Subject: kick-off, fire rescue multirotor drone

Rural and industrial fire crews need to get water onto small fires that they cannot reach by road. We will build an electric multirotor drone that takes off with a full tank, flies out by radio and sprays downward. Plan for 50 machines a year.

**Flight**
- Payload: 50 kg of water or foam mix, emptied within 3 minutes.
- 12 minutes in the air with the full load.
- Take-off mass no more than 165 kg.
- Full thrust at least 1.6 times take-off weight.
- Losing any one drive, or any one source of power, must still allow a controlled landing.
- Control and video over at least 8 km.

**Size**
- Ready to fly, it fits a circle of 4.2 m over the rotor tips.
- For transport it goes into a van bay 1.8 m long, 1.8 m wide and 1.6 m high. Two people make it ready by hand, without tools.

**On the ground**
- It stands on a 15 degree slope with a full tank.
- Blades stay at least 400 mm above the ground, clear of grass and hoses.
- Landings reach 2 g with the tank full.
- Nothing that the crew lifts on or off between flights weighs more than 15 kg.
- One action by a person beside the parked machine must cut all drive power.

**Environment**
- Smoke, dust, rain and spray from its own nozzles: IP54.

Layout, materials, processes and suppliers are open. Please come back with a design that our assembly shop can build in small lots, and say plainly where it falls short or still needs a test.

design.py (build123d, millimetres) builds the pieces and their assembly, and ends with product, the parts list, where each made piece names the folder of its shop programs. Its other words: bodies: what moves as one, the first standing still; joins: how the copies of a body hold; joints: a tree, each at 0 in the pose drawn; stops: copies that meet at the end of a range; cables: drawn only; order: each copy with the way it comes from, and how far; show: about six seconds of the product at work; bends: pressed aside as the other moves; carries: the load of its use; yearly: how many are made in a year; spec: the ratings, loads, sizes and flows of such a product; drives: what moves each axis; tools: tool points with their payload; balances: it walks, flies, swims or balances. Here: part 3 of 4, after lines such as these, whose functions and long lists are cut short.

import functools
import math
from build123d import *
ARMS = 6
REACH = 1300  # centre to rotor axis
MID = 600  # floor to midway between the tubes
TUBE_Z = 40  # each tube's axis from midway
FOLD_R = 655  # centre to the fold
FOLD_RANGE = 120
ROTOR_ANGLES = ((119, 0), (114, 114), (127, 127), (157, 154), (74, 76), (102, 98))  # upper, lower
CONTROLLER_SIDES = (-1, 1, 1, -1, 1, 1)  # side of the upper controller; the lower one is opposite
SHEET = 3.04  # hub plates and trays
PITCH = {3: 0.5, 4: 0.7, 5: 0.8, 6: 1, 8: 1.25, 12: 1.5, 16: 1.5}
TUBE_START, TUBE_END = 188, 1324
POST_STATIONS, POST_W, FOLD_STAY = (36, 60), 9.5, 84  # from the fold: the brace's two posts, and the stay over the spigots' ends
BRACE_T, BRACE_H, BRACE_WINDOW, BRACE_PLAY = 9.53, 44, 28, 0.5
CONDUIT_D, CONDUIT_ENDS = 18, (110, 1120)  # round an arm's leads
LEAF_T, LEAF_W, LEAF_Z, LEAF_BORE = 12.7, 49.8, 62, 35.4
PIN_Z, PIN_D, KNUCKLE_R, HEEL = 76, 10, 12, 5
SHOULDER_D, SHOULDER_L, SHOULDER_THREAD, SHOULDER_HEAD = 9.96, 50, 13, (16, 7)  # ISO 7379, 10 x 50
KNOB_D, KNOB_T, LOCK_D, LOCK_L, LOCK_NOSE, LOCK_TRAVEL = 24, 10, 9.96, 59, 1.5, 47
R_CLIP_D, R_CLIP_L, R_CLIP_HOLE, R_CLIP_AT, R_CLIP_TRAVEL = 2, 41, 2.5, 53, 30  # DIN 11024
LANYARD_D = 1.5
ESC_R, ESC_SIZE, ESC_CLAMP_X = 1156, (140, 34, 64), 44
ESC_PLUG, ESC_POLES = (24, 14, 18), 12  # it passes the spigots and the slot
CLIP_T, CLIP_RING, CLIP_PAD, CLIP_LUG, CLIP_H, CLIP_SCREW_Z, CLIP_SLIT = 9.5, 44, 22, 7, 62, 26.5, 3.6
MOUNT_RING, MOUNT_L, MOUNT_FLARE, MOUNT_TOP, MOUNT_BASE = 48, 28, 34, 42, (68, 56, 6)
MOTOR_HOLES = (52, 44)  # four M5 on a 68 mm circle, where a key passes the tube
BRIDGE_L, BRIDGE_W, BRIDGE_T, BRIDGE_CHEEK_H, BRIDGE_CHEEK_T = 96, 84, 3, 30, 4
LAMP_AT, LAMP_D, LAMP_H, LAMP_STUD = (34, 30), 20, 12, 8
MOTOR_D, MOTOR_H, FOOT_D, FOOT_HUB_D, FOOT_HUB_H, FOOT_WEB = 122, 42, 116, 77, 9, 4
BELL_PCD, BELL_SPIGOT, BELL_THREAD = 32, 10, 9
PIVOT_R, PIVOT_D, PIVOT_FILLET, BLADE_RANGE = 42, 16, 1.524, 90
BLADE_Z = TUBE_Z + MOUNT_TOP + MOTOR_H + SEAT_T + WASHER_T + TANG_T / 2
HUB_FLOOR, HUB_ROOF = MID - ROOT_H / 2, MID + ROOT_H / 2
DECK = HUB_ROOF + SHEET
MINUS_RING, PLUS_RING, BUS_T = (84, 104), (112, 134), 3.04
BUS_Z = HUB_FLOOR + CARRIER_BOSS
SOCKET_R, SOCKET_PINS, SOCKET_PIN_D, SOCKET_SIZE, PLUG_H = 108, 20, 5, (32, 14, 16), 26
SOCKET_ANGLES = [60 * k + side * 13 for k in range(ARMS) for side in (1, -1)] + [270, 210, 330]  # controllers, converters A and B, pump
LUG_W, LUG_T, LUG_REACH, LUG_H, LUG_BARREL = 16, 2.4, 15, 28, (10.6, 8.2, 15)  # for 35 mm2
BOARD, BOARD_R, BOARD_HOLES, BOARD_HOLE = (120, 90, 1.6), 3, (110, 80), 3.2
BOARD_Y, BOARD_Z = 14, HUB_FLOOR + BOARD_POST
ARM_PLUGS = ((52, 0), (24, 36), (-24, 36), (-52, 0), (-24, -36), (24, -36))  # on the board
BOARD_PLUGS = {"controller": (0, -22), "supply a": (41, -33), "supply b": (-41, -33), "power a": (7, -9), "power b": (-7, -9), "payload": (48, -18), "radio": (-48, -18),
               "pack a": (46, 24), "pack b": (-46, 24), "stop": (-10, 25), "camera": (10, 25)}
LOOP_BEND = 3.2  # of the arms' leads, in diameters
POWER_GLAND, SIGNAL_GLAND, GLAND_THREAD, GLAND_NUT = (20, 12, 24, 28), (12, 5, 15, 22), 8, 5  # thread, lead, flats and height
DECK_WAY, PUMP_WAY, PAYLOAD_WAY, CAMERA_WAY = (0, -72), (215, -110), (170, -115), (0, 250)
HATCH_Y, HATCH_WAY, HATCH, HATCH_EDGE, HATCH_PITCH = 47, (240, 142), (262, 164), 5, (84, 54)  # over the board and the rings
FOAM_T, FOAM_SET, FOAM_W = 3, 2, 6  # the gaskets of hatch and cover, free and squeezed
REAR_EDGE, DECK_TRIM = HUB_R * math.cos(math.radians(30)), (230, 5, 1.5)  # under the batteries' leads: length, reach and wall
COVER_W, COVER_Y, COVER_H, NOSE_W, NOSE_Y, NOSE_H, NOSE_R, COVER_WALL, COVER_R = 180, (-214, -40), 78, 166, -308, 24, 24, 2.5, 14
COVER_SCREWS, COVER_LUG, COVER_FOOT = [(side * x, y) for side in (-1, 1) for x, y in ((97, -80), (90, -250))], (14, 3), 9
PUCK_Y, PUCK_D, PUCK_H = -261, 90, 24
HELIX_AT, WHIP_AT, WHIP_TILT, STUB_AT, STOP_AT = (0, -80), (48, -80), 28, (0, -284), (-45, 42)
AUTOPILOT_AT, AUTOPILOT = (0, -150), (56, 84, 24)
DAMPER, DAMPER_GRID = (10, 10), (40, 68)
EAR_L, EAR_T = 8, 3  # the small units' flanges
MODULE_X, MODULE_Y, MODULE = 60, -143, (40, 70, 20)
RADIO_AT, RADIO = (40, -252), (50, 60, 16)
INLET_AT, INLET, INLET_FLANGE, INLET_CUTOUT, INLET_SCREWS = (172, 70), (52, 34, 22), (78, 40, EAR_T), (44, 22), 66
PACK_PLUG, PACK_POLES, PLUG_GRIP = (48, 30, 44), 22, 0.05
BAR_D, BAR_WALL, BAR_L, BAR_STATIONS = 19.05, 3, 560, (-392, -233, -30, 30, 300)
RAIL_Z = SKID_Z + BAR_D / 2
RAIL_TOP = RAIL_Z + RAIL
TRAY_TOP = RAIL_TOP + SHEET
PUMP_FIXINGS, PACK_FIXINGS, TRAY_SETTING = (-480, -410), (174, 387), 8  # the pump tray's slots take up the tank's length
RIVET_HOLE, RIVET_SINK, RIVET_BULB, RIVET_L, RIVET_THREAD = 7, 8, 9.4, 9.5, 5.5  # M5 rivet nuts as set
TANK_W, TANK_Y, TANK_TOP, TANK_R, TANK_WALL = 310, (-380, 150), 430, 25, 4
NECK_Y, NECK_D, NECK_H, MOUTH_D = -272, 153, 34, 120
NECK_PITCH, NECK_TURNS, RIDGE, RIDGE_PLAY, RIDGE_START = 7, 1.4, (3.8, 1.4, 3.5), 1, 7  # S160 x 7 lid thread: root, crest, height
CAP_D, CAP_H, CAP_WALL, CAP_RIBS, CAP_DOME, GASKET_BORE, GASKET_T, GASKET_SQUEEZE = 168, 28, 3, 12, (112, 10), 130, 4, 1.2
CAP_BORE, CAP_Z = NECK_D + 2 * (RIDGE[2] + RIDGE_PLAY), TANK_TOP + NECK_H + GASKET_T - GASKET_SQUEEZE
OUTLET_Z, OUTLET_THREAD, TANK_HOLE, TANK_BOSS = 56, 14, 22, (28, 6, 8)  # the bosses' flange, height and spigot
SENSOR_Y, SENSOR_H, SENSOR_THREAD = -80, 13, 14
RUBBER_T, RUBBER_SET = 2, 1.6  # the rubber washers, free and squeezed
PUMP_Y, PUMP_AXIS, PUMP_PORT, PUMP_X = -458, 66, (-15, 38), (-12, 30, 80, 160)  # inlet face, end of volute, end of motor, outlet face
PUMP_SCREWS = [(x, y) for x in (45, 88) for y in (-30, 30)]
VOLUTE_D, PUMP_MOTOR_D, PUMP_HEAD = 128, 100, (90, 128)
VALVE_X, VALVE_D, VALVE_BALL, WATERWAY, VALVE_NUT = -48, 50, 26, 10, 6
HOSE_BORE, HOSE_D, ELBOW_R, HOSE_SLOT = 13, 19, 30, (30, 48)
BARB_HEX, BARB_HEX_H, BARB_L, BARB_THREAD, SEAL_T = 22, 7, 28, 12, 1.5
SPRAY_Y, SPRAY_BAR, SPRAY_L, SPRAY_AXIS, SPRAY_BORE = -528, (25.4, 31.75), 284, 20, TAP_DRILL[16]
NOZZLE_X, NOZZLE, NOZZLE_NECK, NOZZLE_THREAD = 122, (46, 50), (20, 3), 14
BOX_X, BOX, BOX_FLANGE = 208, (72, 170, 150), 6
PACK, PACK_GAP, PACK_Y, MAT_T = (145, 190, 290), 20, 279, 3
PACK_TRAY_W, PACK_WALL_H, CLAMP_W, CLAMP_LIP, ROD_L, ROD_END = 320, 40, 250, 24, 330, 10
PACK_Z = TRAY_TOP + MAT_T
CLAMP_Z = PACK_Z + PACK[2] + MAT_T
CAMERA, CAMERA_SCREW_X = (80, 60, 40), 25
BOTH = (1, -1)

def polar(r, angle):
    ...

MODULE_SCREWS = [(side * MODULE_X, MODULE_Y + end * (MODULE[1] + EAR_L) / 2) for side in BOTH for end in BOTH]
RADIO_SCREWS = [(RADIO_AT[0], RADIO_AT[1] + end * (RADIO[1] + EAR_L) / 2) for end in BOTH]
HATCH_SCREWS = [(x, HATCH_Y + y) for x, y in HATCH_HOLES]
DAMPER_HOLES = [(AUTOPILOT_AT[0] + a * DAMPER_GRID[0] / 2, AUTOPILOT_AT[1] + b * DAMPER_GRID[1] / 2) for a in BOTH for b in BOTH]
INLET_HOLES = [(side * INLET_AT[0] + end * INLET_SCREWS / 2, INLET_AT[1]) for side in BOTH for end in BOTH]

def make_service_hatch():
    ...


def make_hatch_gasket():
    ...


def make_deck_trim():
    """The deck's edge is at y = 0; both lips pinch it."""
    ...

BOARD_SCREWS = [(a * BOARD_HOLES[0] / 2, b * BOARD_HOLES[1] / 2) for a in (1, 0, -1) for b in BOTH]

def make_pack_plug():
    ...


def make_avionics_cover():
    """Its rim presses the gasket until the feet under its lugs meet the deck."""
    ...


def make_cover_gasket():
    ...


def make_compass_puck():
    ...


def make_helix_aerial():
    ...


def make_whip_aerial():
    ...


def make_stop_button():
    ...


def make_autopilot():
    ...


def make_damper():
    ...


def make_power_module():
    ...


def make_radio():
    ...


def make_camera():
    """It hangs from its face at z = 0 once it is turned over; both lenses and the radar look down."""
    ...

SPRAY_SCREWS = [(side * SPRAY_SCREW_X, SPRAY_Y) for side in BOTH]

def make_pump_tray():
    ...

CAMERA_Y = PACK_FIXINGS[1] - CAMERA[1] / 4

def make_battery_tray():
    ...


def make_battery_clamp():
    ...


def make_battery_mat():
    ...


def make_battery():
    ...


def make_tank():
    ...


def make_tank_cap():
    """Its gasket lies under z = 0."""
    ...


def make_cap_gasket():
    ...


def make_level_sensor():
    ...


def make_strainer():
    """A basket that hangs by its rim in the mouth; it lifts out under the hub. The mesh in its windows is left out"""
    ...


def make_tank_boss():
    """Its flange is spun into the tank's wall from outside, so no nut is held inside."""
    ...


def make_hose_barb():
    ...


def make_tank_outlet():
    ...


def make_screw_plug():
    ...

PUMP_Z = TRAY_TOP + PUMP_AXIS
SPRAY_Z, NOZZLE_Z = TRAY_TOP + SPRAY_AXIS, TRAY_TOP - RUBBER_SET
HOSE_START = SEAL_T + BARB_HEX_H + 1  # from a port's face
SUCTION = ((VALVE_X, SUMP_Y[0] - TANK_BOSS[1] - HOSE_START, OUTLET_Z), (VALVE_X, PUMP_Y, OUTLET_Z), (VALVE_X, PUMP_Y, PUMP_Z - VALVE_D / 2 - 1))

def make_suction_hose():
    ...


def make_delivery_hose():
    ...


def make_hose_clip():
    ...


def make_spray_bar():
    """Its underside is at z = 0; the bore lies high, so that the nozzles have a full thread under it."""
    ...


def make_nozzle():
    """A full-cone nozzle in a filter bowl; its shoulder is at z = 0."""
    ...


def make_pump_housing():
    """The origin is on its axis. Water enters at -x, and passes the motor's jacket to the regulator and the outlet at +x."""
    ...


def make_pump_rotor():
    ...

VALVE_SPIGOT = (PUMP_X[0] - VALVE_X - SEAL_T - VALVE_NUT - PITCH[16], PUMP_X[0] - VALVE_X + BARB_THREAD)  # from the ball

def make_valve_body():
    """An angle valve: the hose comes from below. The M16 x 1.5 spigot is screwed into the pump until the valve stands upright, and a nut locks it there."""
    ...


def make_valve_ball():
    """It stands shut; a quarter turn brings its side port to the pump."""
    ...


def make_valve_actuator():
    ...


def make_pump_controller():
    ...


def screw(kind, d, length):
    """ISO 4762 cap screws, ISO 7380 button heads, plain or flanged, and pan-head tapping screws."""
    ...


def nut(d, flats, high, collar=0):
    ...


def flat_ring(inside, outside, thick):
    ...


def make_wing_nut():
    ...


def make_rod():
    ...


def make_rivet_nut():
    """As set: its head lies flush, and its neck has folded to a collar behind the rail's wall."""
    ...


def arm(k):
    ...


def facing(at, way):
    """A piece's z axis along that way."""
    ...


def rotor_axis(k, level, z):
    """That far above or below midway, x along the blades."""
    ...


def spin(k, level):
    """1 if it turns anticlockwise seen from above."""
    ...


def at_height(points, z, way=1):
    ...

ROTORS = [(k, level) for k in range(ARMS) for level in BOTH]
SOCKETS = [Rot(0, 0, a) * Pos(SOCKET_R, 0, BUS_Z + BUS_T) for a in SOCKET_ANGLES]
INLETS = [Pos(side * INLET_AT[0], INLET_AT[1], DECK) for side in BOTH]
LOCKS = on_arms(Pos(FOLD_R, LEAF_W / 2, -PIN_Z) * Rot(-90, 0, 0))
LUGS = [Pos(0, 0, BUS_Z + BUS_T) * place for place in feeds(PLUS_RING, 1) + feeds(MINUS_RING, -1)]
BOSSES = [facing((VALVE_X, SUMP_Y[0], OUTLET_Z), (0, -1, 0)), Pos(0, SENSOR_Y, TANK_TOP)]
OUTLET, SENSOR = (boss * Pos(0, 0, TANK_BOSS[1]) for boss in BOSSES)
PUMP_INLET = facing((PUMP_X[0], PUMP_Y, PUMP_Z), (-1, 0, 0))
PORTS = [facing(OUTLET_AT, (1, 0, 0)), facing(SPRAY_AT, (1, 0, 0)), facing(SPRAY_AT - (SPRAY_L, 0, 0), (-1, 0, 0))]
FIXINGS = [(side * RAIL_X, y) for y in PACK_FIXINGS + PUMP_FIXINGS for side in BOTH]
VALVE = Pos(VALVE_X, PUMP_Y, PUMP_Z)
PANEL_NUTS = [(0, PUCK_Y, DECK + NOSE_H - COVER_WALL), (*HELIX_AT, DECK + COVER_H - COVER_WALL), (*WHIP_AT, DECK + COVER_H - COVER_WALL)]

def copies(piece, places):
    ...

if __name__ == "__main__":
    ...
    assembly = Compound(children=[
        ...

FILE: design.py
        *copies(make_pack_plug(), [i * Pos(0, 0, INLET[2]) for i in INLETS]),  # Pack plug
        Pos(0, HATCH_Y, DECK) * make_hatch_gasket(),  # Hatch gasket-1
        Pos(0, HATCH_Y, DECK + FOAM_SET) * make_service_hatch(),  # Service hatch-1
        Pos(0, REAR_EDGE, DECK - SHEET / 2) * make_deck_trim(),  # Deck trim-1
        *copies(screw("button", 3, 6), at_height(INLET_HOLES + MODULE_SCREWS + RADIO_SCREWS, DECK + EAR_T)),  # Deck screw
        *copies(screw("button", 3, 8), at_height(HATCH_SCREWS, DECK + FOAM_SET + SHEET) + at_height(COVER_SCREWS, DECK + FOAM_SET + COVER_LUG[1])),  # Cover screw
        *copies(make_damper(), at_height(DAMPER_HOLES, DECK)),  # Damper
        Pos(*AUTOPILOT_AT, DECK + DAMPER[1]) * make_autopilot(),  # Flight controller-1
        *copies(screw("button", 3, 6), at_height(DAMPER_HOLES, DECK + DAMPER[1] + EAR_T)),  # Damper screw
        *copies(make_power_module(), [Pos(side * MODULE_X, MODULE_Y, DECK) for side in BOTH]),  # Power module
        Pos(*RADIO_AT, DECK) * make_radio(),  # Radio-1
        Pos(0, 0, DECK) * make_cover_gasket(),  # Cover gasket-1
        Pos(0, 0, DECK) * make_avionics_cover(),  # Avionics cover-1
        Pos(0, PUCK_Y, DECK + NOSE_H) * make_compass_puck(),  # Compass puck-1
        Pos(*HELIX_AT, DECK + COVER_H) * make_helix_aerial(),  # Helix aerial-1
        Pos(*WHIP_AT, DECK + COVER_H) * make_whip_aerial(),  # Whip aerial-1
        *copies(nut(12, 15, 2.5), [facing(at, (0, 0, -1)) for at in PANEL_NUTS]),  # Aerial nut
        facing((STOP_AT[0], COVER_Y[1], DECK + STOP_AT[1]), (0, 1, 0)) * make_stop_button(),  # Stop button-1
        facing((STOP_AT[0], COVER_Y[1] - COVER_WALL, DECK + STOP_AT[1]), (0, -1, 0)) * nut(16, 19, 3),  # Button nut-1
        Pos(0, 0, RAIL_TOP) * make_battery_tray(),  # Battery tray-1
        Pos(0, 0, RAIL_TOP) * make_pump_tray(),  # Pump tray-1
        *copies(make_rivet_nut(), at_height(FIXINGS, RAIL_TOP)),  # Rivet nut
        *copies(screw("flanged", 5, 12), at_height(FIXINGS, TRAY_TOP)),  # Tray screw
        Pos(0, CAMERA_Y, RAIL_TOP) * Rot(180, 0, 0) * make_camera(),  # Camera-1
        *copies(screw("button", 4, 8), at_height([(side * CAMERA_SCREW_X, PACK_FIXINGS[1]) for side in BOTH], TRAY_TOP)),  # Camera screw
        *copies(make_battery_mat(), [Pos(0, PACK_Y, z) for z in (TRAY_TOP, CLAMP_Z - MAT_T)]),  # Battery mat
        *copies(make_battery(), [Pos(side * (PACK[0] + PACK_GAP) / 2, PACK_Y, PACK_Z) for side in BOTH]),  # Battery
        Pos(0, PACK_Y, CLAMP_Z) * make_battery_clamp(),  # Battery clamp-1
        Pos(0, PACK_Y, RAIL_TOP - ROD_END + ROD_L) * make_rod(),  # Clamp rod-1
        *copies(nut(8, 13, 6.8), [Pos(0, PACK_Y, TRAY_TOP) * Rot(0, 0, 30), Pos(0, PACK_Y, RAIL_TOP) * Rot(180, 0, 0)]),  # Rod nut
        Pos(0, PACK_Y, CLAMP_Z + SHEET) * make_wing_nut(),  # Wing nut-1
        Pos() * make_tank(),  # Tank-1
        Pos(0, NECK_Y, CAP_Z) * make_tank_cap(),  # Tank cap-1
        Pos(0, NECK_Y, CAP_Z) * make_cap_gasket(),  # Cap gasket-1
        *copies(make_tank_boss(), BOSSES),  # Tank boss
        *copies(flat_ring(16, 22, RUBBER_T), [OUTLET, SENSOR]),  # Tank washer
        SENSOR * Pos(0, 0, RUBBER_SET) * make_level_sensor(),  # Level sensor-1
        OUTLET * Pos(0, 0, RUBBER_SET) * make_tank_outlet(),  # Tank outlet-1
        Pos(0, NECK_Y, TANK_TOP + NECK_H) * make_strainer(),  # Strainer-1
        *copies(flat_ring(16.2, 22, SEAL_T), [*PORTS, PUMP_INLET]),  # Sealing ring
        *copies(make_hose_barb(), [port * Pos(0, 0, SEAL_T) for port in PORTS[:2]]),  # Hose barb
        PORTS[2] * Pos(0, 0, SEAL_T) * make_screw_plug(),  # Screw plug-1
        Pos() * make_suction_hose(),  # Suction hose-1
        Pos() * make_delivery_hose(),  # Delivery hose-1
        *copies(make_hose_clip(), [port * Pos(0, 0, HOSE_START + 14) for port in (OUTLET, *PORTS[:2])] + [Pos(SUCTION[2]) * Pos(0, 0, -14)]),  # Hose clip
        Pos(0, SPRAY_Y, TRAY_TOP) * make_spray_bar(),  # Spray bar-1
        *copies(screw("button", 5, 10), at_height(SPRAY_SCREWS, RAIL_TOP, -1)),  # Spray bar screw
        *copies(flat_ring(12, NOZZLE_NECK[0], RUBBER_T), [Pos(side * NOZZLE_X, SPRAY_Y, TRAY_TOP - RUBBER_T) for side in BOTH]),  # Nozzle washer
        *copies(make_nozzle(), [Pos(side * NOZZLE_X, SPRAY_Y, NOZZLE_Z) for side in BOTH]),  # Nozzle
        Pos(0, PUMP_Y, PUMP_Z) * make_pump_housing(),  # Pump housing-1
        Pos(0, PUMP_Y, PUMP_Z) * make_pump_rotor(),  # Pump rotor-1
        *copies(screw("cap", 5, 12), at_height([(x, PUMP_Y + y) for x, y in PUMP_SCREWS], RAIL_TOP, -1)),  # Pump screw
        VALVE * make_valve_body(),  # Valve body-1
        PUMP_INLET * Pos(0, 0, SEAL_T) * nut(16, 22, VALVE_NUT),  # Valve nut-1
        VALVE * make_valve_ball(),  # Valve ball-1
        VALVE * Pos(0, 0, VALVE_D / 2) * make_valve_actuator(),  # Valve actuator-1
        Pos(BOX_X, sum(BAR_STATIONS[1:3]) / 2, RAIL_Z) * make_pump_controller(),  # Pump controller-1
        *copies(screw("cap", 6, 25), at_height([(BOX_X, y) for y in BAR_STATIONS[1:3]], RAIL_Z + BOX_FLANGE)),  # Box screw
    ])


# ---------------------------------------------------------------- product

def named(piece, block, size=1, first=0, count=None):
    """Copies of a piece that come in blocks of that size: those of one block, or some of them."""
    return [f"{piece}-{block * size + first + i + 1}" for i in range(count or size - first)]


def point(place, *at):
    return [round(v, 3) for v in (place * Pos(*at)).position]


def heading(place, *way):
    return [round(v, 5) for v in (place * Pos(Vector(*way).normalized())).position - place.position]


def made(name, material, finish, **more):
    return {name: {"folder": name.lower().replace(" ", "_"), "material": material, "finish": finish, **more}}


def bought(name, sold_as, finish, material, grams, **more):
    return {name: {"bought": sold_as, "finish": finish, "material": material, "grams": grams, **more}}


def standard(name, size, finish="stainless steel"):
    return {name: {"bought": size, "finish": finish}}


def thread(male, d, start, end, pitch=None):
    return {"male": male, "d": d, "pitch": pitch or PITCH[d], "from": list(start), "to": list(end)}


def tapped(d, points, z, deep):
    return [thread(False, d, (x, y, z), (x, y, z + deep)) for x, y in points]


AL, HARD_AL, BENT_AL, PROFILE_AL = "aluminium 6061-T6", "aluminium 7075-T6", "aluminium 5052-H32", "aluminium 6063-T6"
BLACK, POWDER, GREY, PLASTIC, RUBBER = "#17191d anodised", "#17191d paint", "#3a414e anodised", "#16171a plastic", "black rubber"
FOAM = "#141518 rubber"  # closed-cell EPDM sponge, self-adhesive
MOTOR = "brushless outrunner motor 10618, 48 KV, 18S, 50 A, 90 A and 17 N m peak, with two 6001-2RS bearings"
BLADE = "folding propeller blade for a 45 inch rotor, {}, carbon laminate on a foam core, steel bush 16 mm, proof-loaded to 8 kN, sold in pairs balanced to 0.2 g"
PUMP = "brushless motor 72 V 350 W with self-priming water pump, 20 l/min at 4 bar, regulator and pressure switch"
BALL_VALVE = "gear motor actuator 12 V 6 W, spring return, with angle ball valve DN10"
FLANGED_SCREW = {"bought": "flanged button head screw ISO 7380-2 M5 x 12", "finish": "stainless steel", "material": "stainless steel 304", "grams": 2.8, "threads": [thread(True, 5, (0, 0, 0), (0, 0, -12))]}
STUD = [thread(True, 12, (0, 0, 0), (0, 0, -8), 1)]
PORT_THREAD = [thread(True, 16, (0, 0, -1.5), (0, 0, -BARB_THREAD))]

pieces = {
    **made("Skid", AL, POWDER), **made("Cross bar", AL, POWDER), **made("Upright leg", AL, POWDER), **made("Right leg", AL, POWDER), **made("Left leg", AL, POWDER), **made("Leg pad", AL, POWDER),
    **made("Rail", AL, "aluminium"), **made("Bottom plate", AL, BLACK), **made("Top plate", AL, BLACK), **made("Service hatch", AL, BLACK), **made("Side panel", PROFILE_AL, BLACK), **made("Root clamp", HARD_AL, BLACK),
    **made("Inner tube", AL, BLACK), **made("Upper tube", AL, BLACK), **made("Lower tube", AL, BLACK), **made("Spigot", HARD_AL, BLACK), **made("Fold brace", AL, BLACK),
    **made("Fork leaf", HARD_AL, BLACK), **made("Tongue leaf", HARD_AL, BLACK), **made("Lock pin", "stainless steel 303", "blackened steel"),
    **made("Tube stay", AL, BLACK), **made("Controller clamp", AL, BLACK), **made("Motor mount", HARD_AL, "aluminium"), **made("Tip bridge", PROFILE_AL, BLACK),
    **made("Blade seat", HARD_AL, BLACK), **made("Blade cover", HARD_AL, BLACK), **made("Blade washer", "acetal (POM)", PLASTIC),
    **made("Root seal", "foam", FOAM), **made("Hatch gasket", "foam", FOAM), **made("Cover gasket", "foam", FOAM),
    **made("Bus carrier", "PA12", "grey plastic"), **made("Plus ring", "copper", "tin"), **made("Minus ring", "copper", "tin"), **made("Hub board", "FR4", "green plastic"), **made("Avionics cover", "PA12", PLASTIC),
    **made("Pump tray", BENT_AL, GREY), **made("Battery tray", BENT_AL, GREY), **made("Battery clamp", BENT_AL, GREY), **made("Battery mat", "rubber EPDM", RUBBER),
    **made("Spray bar", AL, GREY), **made("Tank", "HDPE", "#dde6f4 plastic"),
    **bought("Motor foot", MOTOR, BLACK, AL, 190, threads=tapped(5, [(a * MOTOR_HOLES[0] / 2, b * MOTOR_HOLES[1] / 2) for a in BOTH for b in BOTH], 0, FOOT_HUB_H)),
    **bought("Motor stator", MOTOR, "dark grey paint", "electrical steel M270-35A", 480), **bought("Motor winding", MOTOR, "copper", "copper", 300),
    **bought("Motor bearing outer ring", MOTOR, "steel", "bearing steel 100Cr6", 16), **bought("Motor bearing inner ring", MOTOR, "steel", "bearing steel 100Cr6", 6),
    **bought("Motor magnets", MOTOR, "nickel", "neodymium magnet", 150), **bought("Motor bell", MOTOR, BLACK, HARD_AL, 300, threads=tapped(4, [polar(BELL_PCD / 2, a) for a in range(45, 360, 90)], MOTOR_H, -BELL_THREAD)),
    **bought("CCW blade", BLADE.format("anticlockwise"), "#5d687c plastic", "carbon fibre epoxy", 150), **bought("CW blade", BLADE.format("clockwise"), "#5d687c plastic", "carbon fibre epoxy", 150),
    **bought("Controller plug", "keyed sealed plug 120 A, two power and three signal pins", "#c9d2de plastic", "PA6", 14),
    **bought("Speed controller", "potted brushless speed controller 18S, 80 A, 120 A peak, with opto-isolated input and 12 V lamp output", BLACK, "aluminium", 430,
             threads=[thread(False, 4, (a * ESC_CLAMP_X, 0, b * CLIP_SCREW_Z), (a * ESC_CLAMP_X, 8, b * CLIP_SCREW_Z)) for a in BOTH for b in BOTH]),
    **bought("Lamp", "LED navigation lamp 12 V 1 W, M6 stud", "#c0202a plastic", "PC", 6, threads=[thread(True, 6, (0, 0, 0), (0, 0, -LAMP_STUD))]),
    **bought("Edge trim", "rubber edge trim for a 56 x 22 slot", RUBBER, "rubber", 2, flexible=True), **bought("Deck trim", "rubber edge trim for 3 mm plate, 230 long", RUBBER, "rubber", 7, flexible=True),
    **bought("Grommet", "rubber grommet for a 30 mm hole, 30 x 24", RUBBER, "rubber", 3, flexible=True),
    **bought("Power gland", "cable gland M20 x 1.5, IP68, for 8 to 13 mm", PLASTIC, "PA6", 10, threads=[thread(True, 20, (0, 0, 0), (0, 0, -GLAND_THREAD), 1.5)]),
    **bought("Power gland nut", "plastic lock nut M20 x 1.5", PLASTIC, "PA6", 2, threads=[thread(False, 20, (0, 0, 0), (0, 0, GLAND_NUT), 1.5)]),
    **bought("Signal gland", "cable gland M12 x 1.5, IP68, for 3 to 6.5 mm", PLASTIC, "PA6", 4, threads=[thread(True, 12, (0, 0, 0), (0, 0, -GLAND_THREAD))]),
    **bought("Signal gland nut", "plastic lock nut M12 x 1.5", PLASTIC, "PA6", 1, threads=[thread(False, 12, (0, 0, 0), (0, 0, GLAND_NUT))]),
    **bought("Cable bush", "ribbed rubber cable grommet for tube dia. 38.1, slit, for 18 mm conduit", RUBBER, "rubber EPDM", 6), **bought("Tip cap", "ribbed rubber end bumper for tube dia. 38.1", RUBBER, "rubber EPDM", 32),
    # Only the ribs of the tubes' plugs bend
    **bought("Skid plug", "ribbed tube end plug for tube dia. 28.6", PLASTIC, "LDPE", 3, flexible=True), **bought("Tip plug", "ribbed tube end plug for tube dia. 38.1", PLASTIC, "LDPE", 4, flexible=True),
    **bought("Fold bush", "flanged composite bush 10 x 12 x 9, flange 18", "tin-plated steel", "mild steel strip with sintered bronze and PTFE lining", 3.4),
    **bought("Hinge pin", "shoulder screw ISO 7379, 10 x 50, M8, stainless", "stainless steel", "stainless steel 304", 44, threads=[thread(True, 8, (0, 0, -SHOULDER_L), (0, 0, -SHOULDER_L - SHOULDER_THREAD))]),
    **bought("Lock clip", "R-clip 2 mm, for 8 to 10 mm pin, DIN11024, stainless A2", "stainless steel", "stainless spring steel 301", 2.39, flexible=True),
    **bought("Feed lug", "tubular cable lug 35 mm2, M6, angled 90 degrees", "tin", "copper", 14),
    **bought("Bus socket", "keyed two-pole power socket 120 A, solder pins", "#e8a820 plastic", "PA6", 14), **bought("Bus plug", "keyed two-pole power plug 120 A, with a 100 A 100 V fuse in its hood", "#e8a820 plastic", "PA6", 20),
    **bought("Auxiliary plug", "keyed two-pole power plug, with a 10 A 125 V fuse in its hood", "#e8a820 plastic", "PA6", 18),
    **bought("Pack inlet", "keyed panel socket 100 V 400 A, 600 A peak, with four signal pins and a sealed flange, IP67", "#2c323c plastic", "PA6", 130),
    **bought("Pack plug", "keyed plug 100 V 400 A, 600 A peak, with four signal pins, IP67", "#a5222b plastic", "PA6", 130),
    **bought("Battery", "smart lithium battery pack 18S 66.6 V 40 Ah, 400 A, 600 A peak, with handle, fuse, thermistor and a protection board with CAN, precharge and an output switch on an enable loop", "#23262c plastic", "PC-ABS V0", 13200),
    **bought("Flight controller", "flight controller 5 V 2 A with two power inputs, three inertial units, barometer, CAN and 16 outputs", "#8c9096 paint", "aluminium", 110),
    **bought("Damper", "rubber buffer mount 10 x 10 M3, stud and tapped hole", RUBBER, "rubber", 3, threads=[thread(True, 3, (0, 0, 0), (0, 0, -4)), *tapped(3, [(0, 0)], DAMPER[1], -4)]),
    **bought("Power module", "DC converter 30-90 V to 12 V 5 A, fused", BLACK, "aluminium", 85),
    **bought("Radio", "control and video radio 12 V 6 W, 10 km", BLACK, "aluminium", 75),
    **bought("Compass puck", "satellite receiver with compass, 5 V", "#59657a plastic", "ABS", 70, threads=STUD), **bought("Helix aerial", "helix aerial for centimetre positioning", PLASTIC, "ABS", 28, threads=STUD),
    **bought("Whip aerial", "radio aerial 2.4 GHz, angled", PLASTIC, "ABS", 16, threads=STUD), **bought("Stub aerial", "stub aerial 2.4 GHz, M6", PLASTIC, "ABS", 5, threads=[thread(True, 6, (0, 0, 0), (0, 0, 7))]),
    **bought("Aerial nut", "panel nut M12 x 1", "nickel", "brass", 1.5, threads=[thread(False, 12, (0, 0, 0), (0, 0, 2.5), 1)]),
    **bought("Stop button", "emergency stop button 16 mm, 30 mm head, twist release, 2 NC, 24 V 1 A, IP65", "#c0202a plastic", "PA6", 20, threads=[thread(True, 16, (0, 0, 0), (0, 0, -12), 1)]),
    **bought("Button nut", "panel nut M16 x 1", "nickel", "brass", 2.5, threads=[thread(False, 16, (0, 0, 0), (0, 0, 3), 1)]),
    **bought("Camera", "thermal and visible camera with radar altimeter, 12 V 5 W", BLACK, "aluminium", 240, threads=tapped(4, [(side * CAMERA_SCREW_X, -CAMERA[1] / 4) for side in BOTH], 0, 8)),
    **bought("Tank cap", "vented tank cap DN150, S160 x 7", "#c2202c plastic", "PP", 150),
    **bought("Cap gasket", "soft EPDM sponge gasket 162 x 130 x 4", FOAM, "foam", 4),
    **bought("Level sensor", "ultrasonic level sensor 12 V, 30 to 1000 mm, M16 x 1.5", PLASTIC, "PP", 30, threads=[thread(True, 16, (0, 0, 0), (0, 0, -SENSOR_THREAD))]),
    **bought("Tank boss", "spin-weld tank fitting M16 x 1.5", "#dde6f4 plastic", "HDPE", 4, threads=[thread(False, 16, (0, 0, TANK_BOSS[1]), (0, 0, -TANK_BOSS[2]))]),
    **bought("Tank washer", "flat rubber washer 16 x 22 x 2", RUBBER, "rubber EPDM", 0.4), **bought("Nozzle washer", "flat rubber washer 12 x 20 x 2", RUBBER, "rubber EPDM", 0.5),
    **bought("Tank outlet", "hose tail M16 x 1.5 x 14, hose 13 mm", "brass", "brass", 47, threads=[thread(True, 16, (0, 0, -1.5), (0, 0, -OUTLET_THREAD))]),
    **bought("Strainer", "basket strainer for a 120 mm mouth, 30 deep, 50 mesh", "white plastic", "PP", 25),
    **bought("Sealing ring", "sealing ring 16 x 22 x 1.5, soft aluminium", "aluminium", "aluminium", 0.7),
    **bought("Hose barb", "hose barb fitting M16x1.5, hose 13 mm, straight, brass", "brass", "brass", 45, threads=PORT_THREAD),
    **bought("Screw plug", "screw plug DIN908 M16x1.5, stainless", "stainless steel", "stainless steel 304", 22, threads=PORT_THREAD),
    **bought("Suction hose", "reinforced hose elbow 13 x 19", RUBBER, "rubber EPDM", 30, flexible=True, tube=HOSE_D), **bought("Delivery hose", "moulded reinforced hose bend 13 x 19, 10 bar", RUBBER, "rubber EPDM", 45, flexible=True, tube=HOSE_D),
    **bought("Hose clip", "ear hose clip 19 mm", "stainless steel", "stainless steel 304", 3, set=True),
    **bought("Nozzle", "full-cone spray nozzle with filter bowl, 10 l/min at 3 bar, M12 x 1.5", "#b9c8d8 plastic", "acetal (POM)", 50, threads=[thread(True, 12, (0, 0, 0), (0, 0, NOZZLE_THREAD))]),

    **bought("Pump housing", PUMP, BLACK, "aluminium", 2300, threads=[*tapped(5, PUMP_SCREWS, -PUMP_AXIS, 12), thread(False, 16, (PUMP_X[0], 0, 0), (PUMP_X[0] + 14, 0, 0)), thread(False, 16, (PUMP_X[3], *PUMP_PORT), (PUMP_X[3] - BARB_THREAD - 1, *PUMP_PORT))]),
    **bought("Pump rotor", PUMP, "stainless steel", "stainless steel 304", 450),
    **bought("Valve body", BALL_VALVE, "stainless steel", "stainless steel 304", 330, threads=[thread(True, 16, *[(x, 0, 0) for x in VALVE_SPIGOT])]),
    **bought("Valve nut", "stainless lock nut M16 x 1.5, 22 across", "stainless steel", "stainless steel 304", 10, threads=[thread(False, 16, (0, 0, 0), (0, 0, VALVE_NUT))]),
    **bought("Valve ball", BALL_VALVE, "stainless steel", "stainless steel 304", 70), **bought("Valve actuator", BALL_VALVE, PLASTIC, "PA6-GF30", 480),
    **bought("Pump controller", "sealed pump motor controller 72 V 10 A, fused, with flow and level inputs", BLACK, "aluminium", 950),
    **bought("Rivet nut", "stainless rivet nut M5 with a small countersunk head, set in 1.6 mm", "stainless steel", "stainless steel 304", 1.6, set=True, threads=tapped(5, [(0, 0)], -RIVET_L, RIVET_THREAD)),
    **bought("Wing nut", "wing nut M8 with nylon insert, stainless", "stainless steel", "stainless steel 304", 17, threads=tapped(8, [(0, 0)], 0, 10.4)),
    # Screws in tapped metal go in with threadlocker; the lugs' screws have wave washers instead.
    "Tray screw": FLANGED_SCREW,
    **standard("Rail screw", "ISO4762 M6x20"), **standard("Box screw", "ISO4762 M6x25"), **standard("Plate screw", "ISO7380 M5x12"), **standard("Pad screw", "ISO4762 M5x16"), **standard("Root clamp screw", "ISO4762 M5x30"),
    **standard("Root pin screw", "ISO4762 M6x14"), **standard("Stub nut", "ISO4035 M6"), **standard("Lamp nut", "ISO4035 M6"), **standard("Hinge nut", "ISO7040 M8"), **standard("Stay screw", "ISO4762 M4x16"),
    **standard("Controller screw", "ISO4762 M4x35"), **standard("Mount screw", "ISO4762 M5x25"), **standard("Motor screw", "ISO4762 M5x14"), **standard("Rotor screw", "ISO4762 M4x30"), **standard("Pivot screw", "ISO7380 M6x16"),
    **standard("Carrier screw", "TAPPING 3.5x13"), **standard("Board screw", "TAPPING 2.9x9.5"), **standard("Deck screw", "ISO7380 M3x6"), **standard("Camera screw", "ISO7380 M4x8"), **standard("Damper screw", "ISO7380 M3x6"),
    **standard("Clinch nut", "CLINCH M6"), **standard("Lug washer", "DIN137 M6"), **standard("Lug screw", "ISO4762 M6x10"), **standard("Blade spring", "DIN137 M16"), **standard("Cover screw", "ISO7380 M3x8"),
    **standard("Spray bar screw", "ISO7380 M5x10"), **standard("Pump screw", "ISO4762 M5x12"), **standard("Clamp rod", f"ROD M8x{ROD_L}"), **standard("Rod nut", "ISO4032 M8"),
}

bodies = {"frame": ["Bottom plate-1"], "pump rotor": ["Pump rotor-1"], "valve ball": ["Valve ball-1"], "cap": ["Tank cap-1", "Cap gasket-1"]}
joints = [
    {"name": "pump", "type": "hinge", "on": "frame", "moves": "pump rotor", "at": [0, PUMP_Y, PUMP_Z], "axis": [1, 0, 0]},
    {"name": "valve", "type": "hinge", "on": "frame", "moves": "valve ball", "at": [VALVE_X, PUMP_Y, PUMP_Z], "axis": [0, 0, 1], "range": [0, 90]},
    {"name": "cap", "type": "screw", "on": "frame", "moves": "cap", "at": [0, NECK_Y, CAP_Z], "axis": [0, 0, 1], "pitch": NECK_PITCH, "range": [0, 360 * (CAP_H - CAP_WALL) / NECK_PITCH], "comes_out": True, "holds_by": ["Cap gasket-1", "Tank-1"]},
]
drives = [{"joint": "pump", "by": ["Pump housing-1", "Pump rotor-1"], "rated": 0.7, "peak": 1.2, "speed": 27000}, {"joint": "valve", "by": ["Valve actuator-1", "Valve ball-1"], "rated": 2, "peak": 3, "speed": 30}]
stops, cables = [], []
BRANCHES = named("Bus plug", 0, len(ROTORS)) + named("Auxiliary plug", 0, len(SOCKETS) - len(ROTORS))
LEGS = ["Upright leg-1", "Left leg-1", "Right leg-2", "Upright leg-2", "Left leg-2", "Right leg-1"]  # under each arm
# The landing frame is TIG welded in a jig; its screw holes are drilled afterwards. Spigots and braces are bonded with epoxy. The valve's spigot takes thread sealant,
# and the panels' edges and the aerials' feet a bead of sealant.
joins = [
    *[[bar, skid, "weld"] for bar in named("Cross bar", 0, len(BAR_STATIONS)) for skid in named("Skid", 0, 2)],
    *[[name, "Skid-1" if k in (0, 1, 5) else "Skid-2", "weld"] for k, name in enumerate(LEGS)], *[[name, f"Leg pad-{k + 1}", "weld"] for k, name in enumerate(LEGS)],
    *[[plug, f"Skid-{i % 2 + 1}", "press"] for i, plug in enumerate(named("Skid plug", 0, 4))],
    *[[socket, ring, "solder"] for socket in named("Bus socket", 0, len(SOCKETS)) for ring in ("Plus ring-1", "Minus ring-1")],
    *[[name, "Plus ring-1" if i < 2 else "Minus ring-1", "press"] for i, name in enumerate(named("Clinch nut", 0, len(LUGS)))],
    # The plugs are held by their spring contacts and come out by hand
    *[[name, f"Bus socket-{i + 1}", "press"] for i, name in enumerate(BRANCHES)], *[[f"Pack plug-{i}", f"Pack inlet-{i}", "press"] for i in (1, 2)],
    *[[f"Controller plug-{i + 1}", f"Speed controller-{i + 1}", "press"] for i in range(len(ROTORS))],
    *[[boss, "Tank-1", "weld"] for boss in named("Tank boss", 0, 2)], ["Strainer-1", "Tank-1", "rests"], ["Hatch gasket-1", "Top plate-1", "glue"], ["Cover gasket-1", "Top plate-1", "glue"],
    *[[name, f"Rail-{i % 2 + 1}", "stake"] for i, name in enumerate(named("Rivet nut", 0, len(FIXINGS)))],  # pulled up with a setting tool
    ["Cap gasket-1", "Tank cap-1", "press"], ["Battery mat-1", "Battery tray-1", "glue"], ["Battery mat-2", "Battery clamp-1", "glue"], ["Deck trim-1", "Top plate-1", "clamp"],
    *[[f"Hose clip-{i + 1}", name, "crimp"] for i, name in enumerate(("Suction hose-1", "Delivery hose-1", "Delivery hose-1", "Suction hose-1"))],
    # The hoses are pushed over their barbs by hand, and the clips hold them
    ["Suction hose-1", "Tank outlet-1", "press"], ["Suction hose-1", "Valve body-1", "press"], ["Delivery hose-1", "Hose barb-1", "press"], ["Delivery hose-1", "Hose barb-2", "press"],
]


def put(names, way=None, travel=40, place=Location()):
    step = {"put": [names] if isinstance(names, str) else names}
    return {**step, "from": heading(place, *way), "travel": travel} if way else step


def moved(names, place, *moves):
    """A way in of several straight moves, from its place outward."""
    return {"put": names, "path": [[round(v, 3) for v in (place * Pos(*move)).position - place.position] for move in moves]}


def group(name, *steps):
    return {"group": name, "steps": list(steps)}


def lead(d, finish, *stations):
    """Each station is a body, the frame that it is measured in, a point and a heading."""
    cables.append({"d": d, "finish": finish, "through": [[body, point(place, *at), heading(place, *way)] for body, place, at, way in stations]})


def fixed_lead(d, finish, *stations):
    lead(d, finish, *[("frame", Location(), at, way) for at, way in stations])


def u_turn(start, end, way):
    """Half a circle, which leaves its start along that way."""
    middle, across, way = (Vector(start) + end) / 2, (Vector(end) - start) / 2, Vector(way) * (Vector(end) - start).length / 2
    return [(middle - across * c + way * s, across * s + way * c) for c, s in (polar(1, a) for a in range(0, 181, 45))]


def service_loop(plug, lane, r):
    """An S from a plug to its lane in the conduit. It opens as the folding arm draws the conduit into the tube."""
    x, y, z = plug
    low = max(z, lane[1] - 3 * r)
    rise = [((x - r + c * r, y, low + s * r), (-s, 0, c)) for c, s in (polar(1, a) for a in (0, 45))]
    return [(plug, Z)] * (low > z) + rise + u_turn((x - r, y, low + r), (x - r, *lane), NX)


X, Y, Z, NX, NY, NZ = (1, 0, 0), (0, 1, 0), (0, 0, 1), (-1, 0, 0), (0, -1, 0), (0, 0, -1)
RED, ORANGE, PALE = "#b3202a rubber", "#e08a2c rubber", "#c9d2de rubber"
inner_arms, outer_arms, rotor_steps = [], [], []
parked, blades_folded = {}, {}

# Supply and drives:
#   66.6 V (75.6 V full), 360 A in hover, 1,030 A at full thrust and 1,090 A at the motors' peak: two fused packs in parallel, 1,200 A peak together; either one alone bears the hover.
#     Each goes by 35 mm2 silicone leads to its plug on the deck, and on by bolted lugs to the two bus rings. Its enable loop and its CAN pair (current, cell volts, temperature) go by the same plug to the hub board.
#     Pulling both plugs isolates the machine. The rings, the lugs and the board are lacquered once they are wired.
#   Rotors: twelve speed controllers, 30 A in hover (2,000 rpm) and 85 A at full thrust (2,700 rpm), each on its own 10 AWG pair with a 100 A fuse in the bus plug;
#     three 12 AWG phase leads to each motor, which has no encoder or brake; a signal and telemetry lead from the hub board to each controller; a 12 V lead from each controller to its lamp.
#     An arm's six leads are made up in one smooth nylon conduit, plugged at both ends, and drawn in from the hub. It is tied at the slot and slides up to 75 mm in the inner tube as the arm folds;
#     it is too stiff to bow out between the leaves, so it pushes itself back.
#   12 V, twice 5 A: converters A and B, each on its own bus plug with a 10 A fuse. They are joined nowhere.
#     A feeds its regulator (2 A fuse), the valve (1 A fuse, switched on the board), the camera (1 A fuse) and the level sensor (0.5 A fuse). B feeds its regulator (2 A fuse) and the radio (1 A fuse), and nothing wet.
#   5 V, twice 3 A: the two regulators, each by its own lead to one of the flight controller's power inputs; either one alone runs it and the satellite receiver.
#     The flight controller drives the controllers' opto inputs itself, through the board's resistors, which hold each line low without it.
#   Pump: 66.6 V, 6 A from its bus plug (10 A fuse) by the pale lead to the pump controller; a second lead from the hub board brings its signal, the valve's pair and the level sensor's; from there to pump, valve and sensor.
#   Stop button: each of its two contacts lies in one pack's enable loop. Pressed, it opens both packs' output switches: the bus and all drives are dead, and the valve springs shut.
#     It stays pressed while the packs are plugged in; released, the flight controller starts disarmed. Once airborne, that bridges both contacts on the board, so a broken stop lead stops nothing in flight.
#     While the rotors turn, the pilot stops them by radio.
#   A lead of several cores is drawn as one; its small latching plugs, and the cable ties that take its weight, are left out
for k in range(ARMS):
    here, n, outer = arm(k), k + 1, f"arm {k + 1}"
    fork, tongue = f"Fork leaf-{n}", f"Tongue leaf-{n}"
    bodies[f"lock pin {n}"], bodies[f"lock clip {n}"] = [f"Lock pin-{n}"], [f"Lock clip-{n}"]
    stays, stay_screws, braces, plugs = named("Tube stay", k, 3), named("Stay screw", k, 3), named("Fold brace", k, 2), named("Tip plug", k, 2)
    bodies[outer] = [f"{piece}-{n}" for piece in ("Tongue leaf", "Upper tube", "Lower tube", "Edge trim", "Tip cap", "Tip bridge")] + named("Spigot", k, 4, 2) + stays[1:] + stay_screws[1:] + braces[1:] + plugs[1:]
    for piece, count in (("Fold bush", 4), ("Controller clamp", 4), ("Speed controller", 2), ("Controller plug", 2), ("Controller screw", 8), ("Motor mount", 2), ("Mount screw", 4), ("Lamp", 2), ("Lamp nut", 2), ("Motor screw", 8),
                         ("Motor foot", 2), ("Motor stator", 2), ("Motor winding", 2), ("Motor bearing outer ring", 4)):
        bodies[outer] += named(piece, k, count)
    joints += [
        # Clip and pin are drawn by hand, and go into the upper eyes to lock the folded arm; the pin is moved only until it frees the tongue
        {"name": f"clip {n}", "type": "slide", "on": "frame", "moves": f"lock clip {n}", "at": point(LOCKS[k], 0, 0, -R_CLIP_AT), "axis": heading(here, *NX), "range": [0, R_CLIP_TRAVEL], "loose": True},
        {"name": f"lock {n}", "type": "slide", "on": "frame", "moves": f"lock pin {n}", "at": point(LOCKS[k], 0, 0, 0), "axis": heading(here, *Y), "range": [0, LOCK_TRAVEL], "comes_out": True, "after": {f"clip {n}": R_CLIP_TRAVEL}},
        {"name": f"fold {n}", "type": "hinge", "on": "frame", "moves": outer, "at": point(here, FOLD_R, 0, PIN_Z), "axis": heading(here, *NY), "range": [0, FOLD_RANGE], "after": {f"clip {n}": R_CLIP_TRAVEL, f"lock {n}": LOCK_TRAVEL}},
    ]
    stops += [{"joint": f"fold {n}", "at": at, "between": [tongue, fork]} for at in (0, FOLD_RANGE)]
    inner_tubes, outer_tubes, spigots = named("Inner tube", k, 2), [f"Upper tube-{n}", f"Lower tube-{n}"], named("Spigot", k, 4)
    joins += [[spigot, name, "glue"] for spigot, tube, half in zip(spigots, inner_tubes + outer_tubes, (fork, fork, tongue, tongue)) for name in (tube, half)]
    joins += [[bush, tongue, "press"] for bush in named("Fold bush", k, 4)]
    joins += [[plug, tube, "press"] for plug, tube in zip([f"Cable bush-{n}", plugs[0], f"Tip cap-{n}", plugs[1]], inner_tubes + outer_tubes)]
    joins += [[brace, tube, "glue"] for brace, tubes in zip(braces, (inner_tubes, outer_tubes)) for tube in tubes] + [[f"Root seal-{n}", f"Root clamp-{2 * n}", "glue"]]
    joins += [[clamp, tube, "clamp"] for clamp in named("Root clamp", k, 2) + stays[:1] for tube in inner_tubes] + [[stay, tube, "clamp"] for stay in stays[1:] for tube in outer_tubes]

    def on(body, *stations):
        return [(body, here, at, way) for at, way in stations]

    def pair(title, tubes, brace, way):
        """Two tubes are laid on their brace in the bonding jig, and go onto the spigots together."""
        return [group(title, put(tubes[1]), put(brace, Z, 20), put(tubes[0], Z, 20)), put(f"@{title}", way, 100, here)]

    lead(CONDUIT_D, PLASTIC, *on("frame", *[((x, 0, TUBE_Z), X) for x in (CONDUIT_ENDS[0], TUBE_START, FOLD_R - POST_STATIONS[0])]), *on(outer, *[((x, 0, TUBE_Z), X) for x in (FOLD_R + POST_STATIONS[0], CONDUIT_ENDS[1])]))
    # Steel lanyards, looped round the brace's first post, keep pin and clip
    for side, body, end in ((1, f"lock pin {n}", (-KNOB_D / 2, 0, KNOB_T / 2)), (-1, f"lock clip {n}", (-R_CLIP_L / 2, 2.4 * R_CLIP_D, -R_CLIP_AT))):
        lead(LANYARD_D, "blackened steel", *on("frame", ((FOLD_R - POST_STATIONS[0], side * BRACE_T / 2, 0), (0, side, 0)), ((FOLD_R - FOLD_STAY, side * LEAF_W, -TUBE_Z), NZ)), (body, LOCKS[k], end, X))

    inner_arms += [group(f"inner arm {n}", put(fork), put(spigots[:2], X, 110, here), *pair(f"inner tubes {n}", inner_tubes, braces[0], NX), put(stays[0], NX, 400, here), put(stay_screws[0], Y, 30, here),
                         put(f"Root clamp-{2 * n}", NX, 170, here), put(f"Root seal-{n}", NX, 150, here), put(f"Root clamp-{2 * n - 1}", NX, 40, here),
                         put(named("Root pin screw", k, 8, 0, 4), Y, 25, here), put(named("Root pin screw", k, 8, 4), NY, 25, here), put(named("Root clamp screw", k, 4), Y, 40, here), put([f"Cable bush-{n}", plugs[0]], NX, 20, here)),
                   put(f"@inner arm {n}", Z, 150), put(named("Pad screw", k, 4), NZ, 25)]
    steps = [put(tongue), put(named("Fold bush", k, 4, 0, 2), Y, 30, here), put(named("Fold bush", k, 4, 2), NY, 30, here), put(spigots[2:], NX, 110, here), *pair(f"outer tubes {n}", outer_tubes, braces[1], X),
             put(stays[1], X, 610, here), put(stays[2], X, 400, here), put(stay_screws[1:], Y, 30, here)]
    for level in BOTH:
        r = 2 * k + (level < 0)
        steps += [put(named("Controller clamp", r, 2), X, 230, here)]
        joins += [[name, outer_tubes[level < 0], "clamp"] for name in named("Controller clamp", r, 2) + named("Motor mount", r)]
    steps += [moved([f"Edge trim-{n}"], here, (0, 0, -14), (0, 60, 0))]
    for level in BOTH:
        r, title = 2 * k + (level < 0), f"{'upper' if level > 0 else 'lower'} rotor {n}"
        side, out = level * CONTROLLER_SIDES[k], (0, 0, level)
        motor = [f"Motor {part}-{r + 1}" for part in ("foot", "stator", "winding", "magnets", "bell")] + named("Motor bearing outer ring", r, 2) + named("Motor bearing inner ring", r, 2)
        blades, washers, springs = named("CCW blade" if spin(k, level) > 0 else "CW blade", k, 2), named("Blade washer", r, 4), named("Blade spring", r, 2)
        bodies[title] = [f"{piece}-{r + 1}" for piece in ("Motor bell", "Motor magnets", "Blade seat", "Blade cover")] + named("Motor bearing inner ring", r, 2) + washers + springs + named("Rotor screw", r, 4) + named("Pivot screw", r, 2)
        joints += [{"name": title, "type": "hinge", "on": outer, "moves": title, "at": point(rotor_axis(k, level, TUBE_Z + MOUNT_TOP + MOTOR_H / 2), 0, 0, 0), "axis": [0, 0, spin(k, level)]}]
        drives += [{"joint": title, "by": [f"Motor stator-{r + 1}", f"Motor bell-{r + 1}"], "rated": 9, "peak": 17, "speed": 18000}]
        parked[title] = spin(k, level) * (60 * k + 90 - ROTOR_ANGLES[k][level < 0]) % 360
        for end, name, washer in zip(BOTH, blades, washers):
            pivot = f"{title} blade {1 if end > 0 else 2}"
            bodies[pivot] = [name]
            joints += [{"name": pivot, "type": "hinge", "on": title, "moves": pivot, "at": point(rotor_axis(k, level, BLADE_Z), end * PIVOT_R, 0, 0), "axis": list(Z), "range": [-BLADE_RANGE, BLADE_RANGE], "holds_by": [washer, name]}]
            stops += [{"joint": pivot, "at": way * BLADE_RANGE, "between": [name, f"Blade seat-{r + 1}"]} for way in BOTH]
            blades_folded[pivot] = end * (BLADE_RANGE - 2)
        steps += [put(f"Speed controller-{r + 1}", (0, side, 0), 40, here), put(named("Controller screw", r, 4), (0, -side, 0), 45, here), put(f"Controller plug-{r + 1}", NX, 15, here),
                  group(f"motor {r + 1}", put(f"Motor mount-{r + 1}"), put(motor, out, 30), put(named("Motor screw", r, 4), (0, 0, -level), 80)), put(f"@motor {r + 1}", X, 100, here)]
        rotor_steps += [put(f"Blade seat-{r + 1}", out, 20), put(washers[:2], out, 20), put(blades, out, 30), put(washers[2:], out, 20), put(springs, out, 20), put(f"Blade cover-{r + 1}", out, 20),
                        put(named("Rotor screw", r, 4) + named("Pivot screw", r, 2), out, 35)]

        plug_top, plug_back = BUS_Z + BUS_T + SOCKET_SIZE[2] + PLUG_H - MID, ESC_R - ESC_SIZE[0] / 2 - ESC_PLUG[2]
        board_plug = (arm(k).inverse() * Pos(0, BOARD_Y, BOARD_Z) * Pos(*ARM_PLUGS[k], BOARD[2])).position
        for d, finish, start, lane, pole in ((5.5, RED, (*polar(SOCKET_R + SOCKET_PINS / 2, side * 13), plug_top), (2.8, -2.8), -1), (5.5, RUBBER, (*polar(SOCKET_R - SOCKET_PINS / 2, side * 13), plug_top), (2.8, 2.8), 1),
                                             (3, RUBBER, (board_plug.X, board_plug.Y + side * 2, board_plug.Z), (6.1, 0), 0)):
            y, z, pin = side * lane[0], TUBE_Z + lane[1], side * (CLIP_PAD + (ESC_SIZE[1] + pole * ESC_POLES) / 2)
            lead(d, finish, *on("frame", *service_loop(start, (y, z), LOOP_BEND * d), ((TUBE_START, y, z), X), ((FOLD_R - POST_STATIONS[0], y, z), X)),
                 *on(outer, ((FOLD_R + POST_STATIONS[0], y, z), X), *u_turn((ESC_R - 5, y, z), (ESC_R - 5, y, -lane[1]), X), *u_turn((plug_back, pin, -lane[1]), (plug_back, pin, level * TUBE_Z), NX)))
        face, middle = ESC_R + ESC_SIZE[0] / 2, side * (CLIP_PAD + ESC_SIZE[1] / 2)
        for i, finish in enumerate((ORANGE, RED, RUBBER)):
            lead(4.5, finish, *on(outer, ((face, middle, level * (TUBE_Z + 10 - 10 * i)), X), ((REACH - 36 + 11 * i, middle, level * (TUBE_Z + MOUNT_TOP)), out)))
        lamp = ((REACH + LAMP_AT[0], side * LAMP_AT[1], LAMP_STUD - BRIDGE_T / 2), NZ) if level > 0 else ((REACH + LAMP_AT[0] - LAMP_D / 2, side * LAMP_AT[1], -6), X)
        lead(2.5, RUBBER, *on(outer, ((face, middle, level * 16), X), lamp))
    steps += [put(f"Tip bridge-{n}", X, 110, here), put(named("Mount screw", k, 4), Y, 50, here), moved(named("Lamp", k, 2), here, (0, 0, -LAMP_STUD - 1), (60, 0, 0)), put(named("Lamp nut", k, 2), Z, 12), put([f"Tip cap-{n}", plugs[1]], X, 30, here)]
    outer_arms += [group(f"outer arm {n}", *steps), put(f"@outer arm {n}", X, 60, here), put(f"Hinge pin-{n}", Y, 75, here), put(f"Hinge nut-{n}", NY, 25, here), put(f"Lock pin-{n}", Y, 65, here), put(f"Lock clip-{n}", NX, R_CLIP_TRAVEL, here)]

PLUG_TOP, BUS_TOP = DECK + INLET[2] + PACK_PLUG[2], BUS_Z + BUS_T
ON_BOARD = {name: (x, BOARD_Y + y, BOARD_Z + BOARD[2]) for name, (x, y) in BOARD_PLUGS.items()}
for side, plus, minus, pack in zip(BOTH, LUGS[:2], LUGS[2:], ("pack a", "pack b")):
    for pole, d, finish, lug in ((1, 11, ORANGE, plus), (-1, 11, RUBBER, minus), (0, 4, RUBBER, None)):
        x, lane = side * (INLET_AT[0] + pole * PACK_POLES / 2), side * (78 + pole * 9)
        fixed_lead(d, finish, ((lane, PACK_Y + PACK[1] / 2, PACK_Z + PACK[2] - 40), Y), ((lane, 432, 400), Z), ((lane, 385, 660), (0, -0.5, 1)), ((lane + side * 8, 250, 705), NY),
                   ((x - side * 32, INLET_AT[1] + 42, PLUG_TOP + 48 + pole * 3), (side * 0.7, -1, 0.1)), ((x, INLET_AT[1], PLUG_TOP), NZ))
        inlet, end = Vector(x, INLET_AT[1], DECK - 12), Vector(point(lug, LUG_REACH, 0, LUG_H) if lug else ON_BOARD[pack])
        fixed_lead(d, RED if pole > 0 else RUBBER, (inlet, NZ), ((inlet + end) / 2, (end.X - inlet.X, end.Y - inlet.Y, 0)), (end, NZ))
WAY_X, WAY_Y = DECK_WAY
SOCKET_TOP = BUS_TOP + SOCKET_SIZE[2] + PLUG_H
for side, channel, angle in zip(BOTH, "ab", SOCKET_ANGLES[-3:]):
    socket, way = Vector(*polar(SOCKET_R, angle), SOCKET_TOP), Vector(WAY_X + side * 3, WAY_Y - 8, DECK)
    fixed_lead(4, RED, (socket, Z), ((socket + way) / 2 + (0, 0, 16), (way.X - socket.X, way.Y - socket.Y, 20)), (way, Z), ((side * 24, WAY_Y - 16, DECK + 22), (side, -0.6, 0)),
               ((side * (MODULE_X - 8), MODULE_Y + MODULE[1] / 2, DECK + 12), (side * 0.3, -1, -0.2)))
    fixed_lead(4, RUBBER, ((side * (MODULE_X + 8), MODULE_Y + MODULE[1] / 2, DECK + 12), Y), ((side * 36, WAY_Y, DECK + 26), (-side, 0, 0)), ((WAY_X + side * 8.5, WAY_Y - 2, DECK), NZ), (ON_BOARD[f"supply {channel}"], NZ))
AUTOPILOT_BACK, AUTOPILOT_FRONT = (AUTOPILOT_AT[1] + end * (DAMPER_GRID[1] / 2 - 6) for end in BOTH)
AUTOPILOT_Z = DECK + DAMPER[1] + 14
fixed_lead(7, RUBBER, ((0, AUTOPILOT_BACK, AUTOPILOT_Z), Y), ((0, WAY_Y - 25, AUTOPILOT_Z), Y), ((WAY_X, WAY_Y, DECK), NZ), (ON_BOARD["controller"], NZ))
for side, channel in zip(BOTH, "ab"):
    fixed_lead(3, RED, ((side * 12, AUTOPILOT_BACK, AUTOPILOT_Z + 6), Y), ((side * 9, WAY_Y - 20, AUTOPILOT_Z + 6), Y), ((WAY_X + side * 8, WAY_Y + 3, DECK), NZ), (ON_BOARD[f"power {channel}"], NZ))
fixed_lead(4, RUBBER, ((STOP_AT[0], COVER_Y[1] - 32, DECK + STOP_AT[1]), NY), ((-26, -90, DECK + 42), X), ((WAY_X - 4, WAY_Y + 8, DECK), NZ), (ON_BOARD["stop"], NZ))
RADIO_X, RADIO_BACK = RADIO_AT[0], RADIO_AT[1] + RADIO[1] / 2
fixed_lead(3, RED, (ON_BOARD["radio"], Z), ((WAY_X + 3, WAY_Y + 8.5, DECK), Z), ((18, WAY_Y - 6, DECK + 38), (0.6, -1, 0)), ((34, -150, DECK + 30), NY), ((RADIO_X + 3, RADIO_BACK, DECK + 10), NY))
fixed_lead(3, RUBBER, ((16, AUTOPILOT_FRONT, AUTOPILOT_Z - 6), NY), ((RADIO_X - 18, RADIO_BACK, DECK + 10), NY))
fixed_lead(3, RUBBER, ((0, PUCK_Y, DECK + NOSE_H - 8), NZ), ((-1, PUCK_Y + 14, DECK + 2), Y), ((-8, AUTOPILOT_FRONT, AUTOPILOT_Z - 6), Y))
fixed_lead(2.5, RUBBER, ((*HELIX_AT, DECK + COVER_H - 8), NZ), ((-12, AUTOPILOT_AT[1], DECK + DAMPER[1] + AUTOPILOT[2]), NZ))
fixed_lead(2.5, RUBBER, ((*WHIP_AT, DECK + COVER_H - 8), NZ), ((50, -150, DECK + 40), NY), ((RADIO_X + 14, RADIO_BACK, DECK + 10), NY))
fixed_lead(2.5, RUBBER, ((*STUB_AT, HUB_FLOOR + 4), Z), ((10, -180, 635), Y), ((WAY_X + 7.5, WAY_Y - 7, DECK), Z), ((18, -90, DECK + 15), (0.7, -1, 0)), ((34, -130, DECK + 8), NY), ((RADIO_X - 8, RADIO_BACK, DECK + 10), NY))
GLAND_ENDS = (HUB_FLOOR + GLAND_NUT, HUB_FLOOR - SHEET - POWER_GLAND[3])
fixed_lead(SIGNAL_GLAND[1], RUBBER, ((0, CAMERA_Y + CAMERA[1] / 2, RAIL_TOP - 20), Y), ((0, 430, 100), Z), ((0, 400, 400), (0, -0.4, 1)), *[((*CAMERA_WAY, z), Z) for z in GLAND_ENDS[::-1]], ((0, 100, 610), NY), (ON_BOARD["camera"], NZ))
BOX_FRONT, BOX_BACK = (sum(BAR_STATIONS[1:3]) / 2 + end * BOX[1] / 2 for end in (-1, 1))
fixed_lead(POWER_GLAND[1], PALE, ((*polar(SOCKET_R, SOCKET_ANGLES[-1]), SOCKET_TOP), Z), ((*polar(SOCKET_R + 60, SOCKET_ANGLES[-1]), SOCKET_TOP + 45), (*polar(1, SOCKET_ANGLES[-1]), -0.1)), *[((*PUMP_WAY, z), NZ) for z in GLAND_ENDS],
           ((232, -200, 410), (0.1, -1, -1)), ((248, -350, 280), (0.1, -0.7, -1)), ((258, -396, 115), NZ), ((232, -345, 55), (-0.5, 1, -0.1)), ((BOX_X, BOX_FRONT, 55), Y))
fixed_lead(SIGNAL_GLAND[1], RUBBER, (ON_BOARD["payload"], Z), ((110, -88, 580), (1, -0.6, 0)), *[((*PAYLOAD_WAY, z), NZ) for z in GLAND_ENDS], ((BOX_X, BOX_FRONT + 40, RAIL_Z + BOX[2]), NZ))
fixed_lead(8, RUBBER, ((BOX_X - 18, BOX_FRONT, 130), NY), ((180, -345, 130), (-0.3, -1, 0)), ((PUMP_X[3] - 18, PUMP_Y + PUMP_HEAD[0] / 2, 130), NY))
fixed_lead(4, RUBBER, ((BOX_X - 18, BOX_FRONT, 155), NY), ((172, -360, 158), NY), ((130, -398, 162), NX), ((60, -392, 195), NX), ((VALVE_X + 21, PUMP_Y, PUMP_Z + 75), NX))
fixed_lead(4, RUBBER, (point(SENSOR, 0, 0, RUBBER_SET + SENSOR_H), Z), ((130, SENSOR_Y, 462), X), ((185, SENSOR_Y, 380), NZ), ((BOX_X - 10, BOX_BACK - 30, RAIL_Z + BOX[2]), NZ))

order = [
    put("Skid-1"), put(named("Cross bar", 0, len(BAR_STATIONS)), NX, 30), put("Skid-2", NX, 30), put(LEGS, Z, 40), put(named("Leg pad", 0, ARMS), Z, 30),
    put(named("Skid plug", 0, 2), Y, 25), put(named("Skid plug", 1, 2), NY, 25), put(named("Rail", 0, 2), Z, 40), put(named("Rail screw", 0, 2 * len(BAR_STATIONS)), Z, 80), put(named("Rivet nut", 0, len(FIXINGS)), Z, 20),
    group("battery shelf", put("Battery tray-1"), put("Camera-1", NZ, 20), put(named("Camera screw", 0, 2), Z, 20), put("Clamp rod-1", Z, 30), put("Rod nut-2", NZ, 25), put("Rod nut-1", Z, ROD_L)),
    put("@battery shelf", Y, 300), put(named("Tray screw", 0, 4), Z, 20),
    group("tank", put("Tank-1"), put("Tank boss-1", NY, 20), put("Tank boss-2", Z, 20), put("Tank washer-1", NY, 20), put("Tank outlet-1", NY, 30), put("Tank washer-2", Z, 20), put("Level sensor-1", Z, 30),
          group("suction", put("Suction hose-1"), put("Hose clip-1", Y, 30), put("Hose clip-4", Z, 30)), put("@suction", NY, 60)),
    put("@tank", NY, 700),
    group("spray shelf", put("Pump tray-1"), put("Spray bar-1", Z, 20), put(named("Spray bar screw", 0, 2), NZ, 20), put(named("Nozzle washer", 0, 2), NZ, 20), put(named("Nozzle", 0, 2), NZ, 20),
          put("Sealing ring-2", X, 30), put("Hose barb-2", X, 40), put("Sealing ring-3", NX, 30), put("Screw plug-1", NX, 40)),
    {"put": ["@spray shelf"], "path": [[0, -16, 0], [0, 0, 110], [0, -200, 0]]}, put(named("Tray screw", 1, 4), Z, 20),
    group("valve", put(["Valve body-1", "Valve ball-1", "Valve actuator-1"]), put("Valve nut-1", X, 25), put("Sealing ring-4", X, 20)),
    group("pump", put(["Pump housing-1", "Pump rotor-1"]), put("@valve", NX, 30), put("Sealing ring-1", X, 20), put("Hose barb-1", X, 30)),
    put("@pump", Z, 60), put(named("Pump screw", 0, 4), NZ, 20),
    group("delivery", put("Delivery hose-1"), put(["Hose clip-2", "Hose clip-3"], NX, 30)), put("@delivery", X, 60),
    put("Pump controller-1", Z, 40), put(named("Box screw", 0, 2), Z, 30),
    put("Strainer-1", Z, 35), group("cap", put("Tank cap-1"), put("Cap gasket-1", NZ, 35)), {**put("@cap", Z, 28), "lead": NECK_PITCH, "at": [0, NECK_Y, CAP_Z]},
    group("bus", put("Plus ring-1"), put(named("Bus socket", 0, len(SOCKETS)), Z, 20), put("Minus ring-1", NZ, 20), put(named("Clinch nut", 0, len(LUGS)), NZ, 10)),
    group("floor", put("Bottom plate-1"), put(["Power gland-1", *named("Signal gland", 0, 2), "Stub aerial-1"], NZ, 15), put(["Power gland nut-1", *named("Signal gland nut", 0, 2), "Stub nut-1"], Z, 15),
          put("Bus carrier-1", Z, 20), put(named("Carrier screw", 0, 10, 6), NZ, 15), put("@bus", Z, 30), put(named("Carrier screw", 0, 6), Z, 20),
          put("Hub board-1", Z, 40), put(named("Board screw", 0, len(BOARD_SCREWS)), Z, 20), put(named("Side panel", 0, ARMS), Z, 20), put(named("Plate screw", 0, 12), NZ, 20)),
    put("@floor", Z, 60), *inner_arms, *outer_arms, put(BRANCHES, Z, 20),
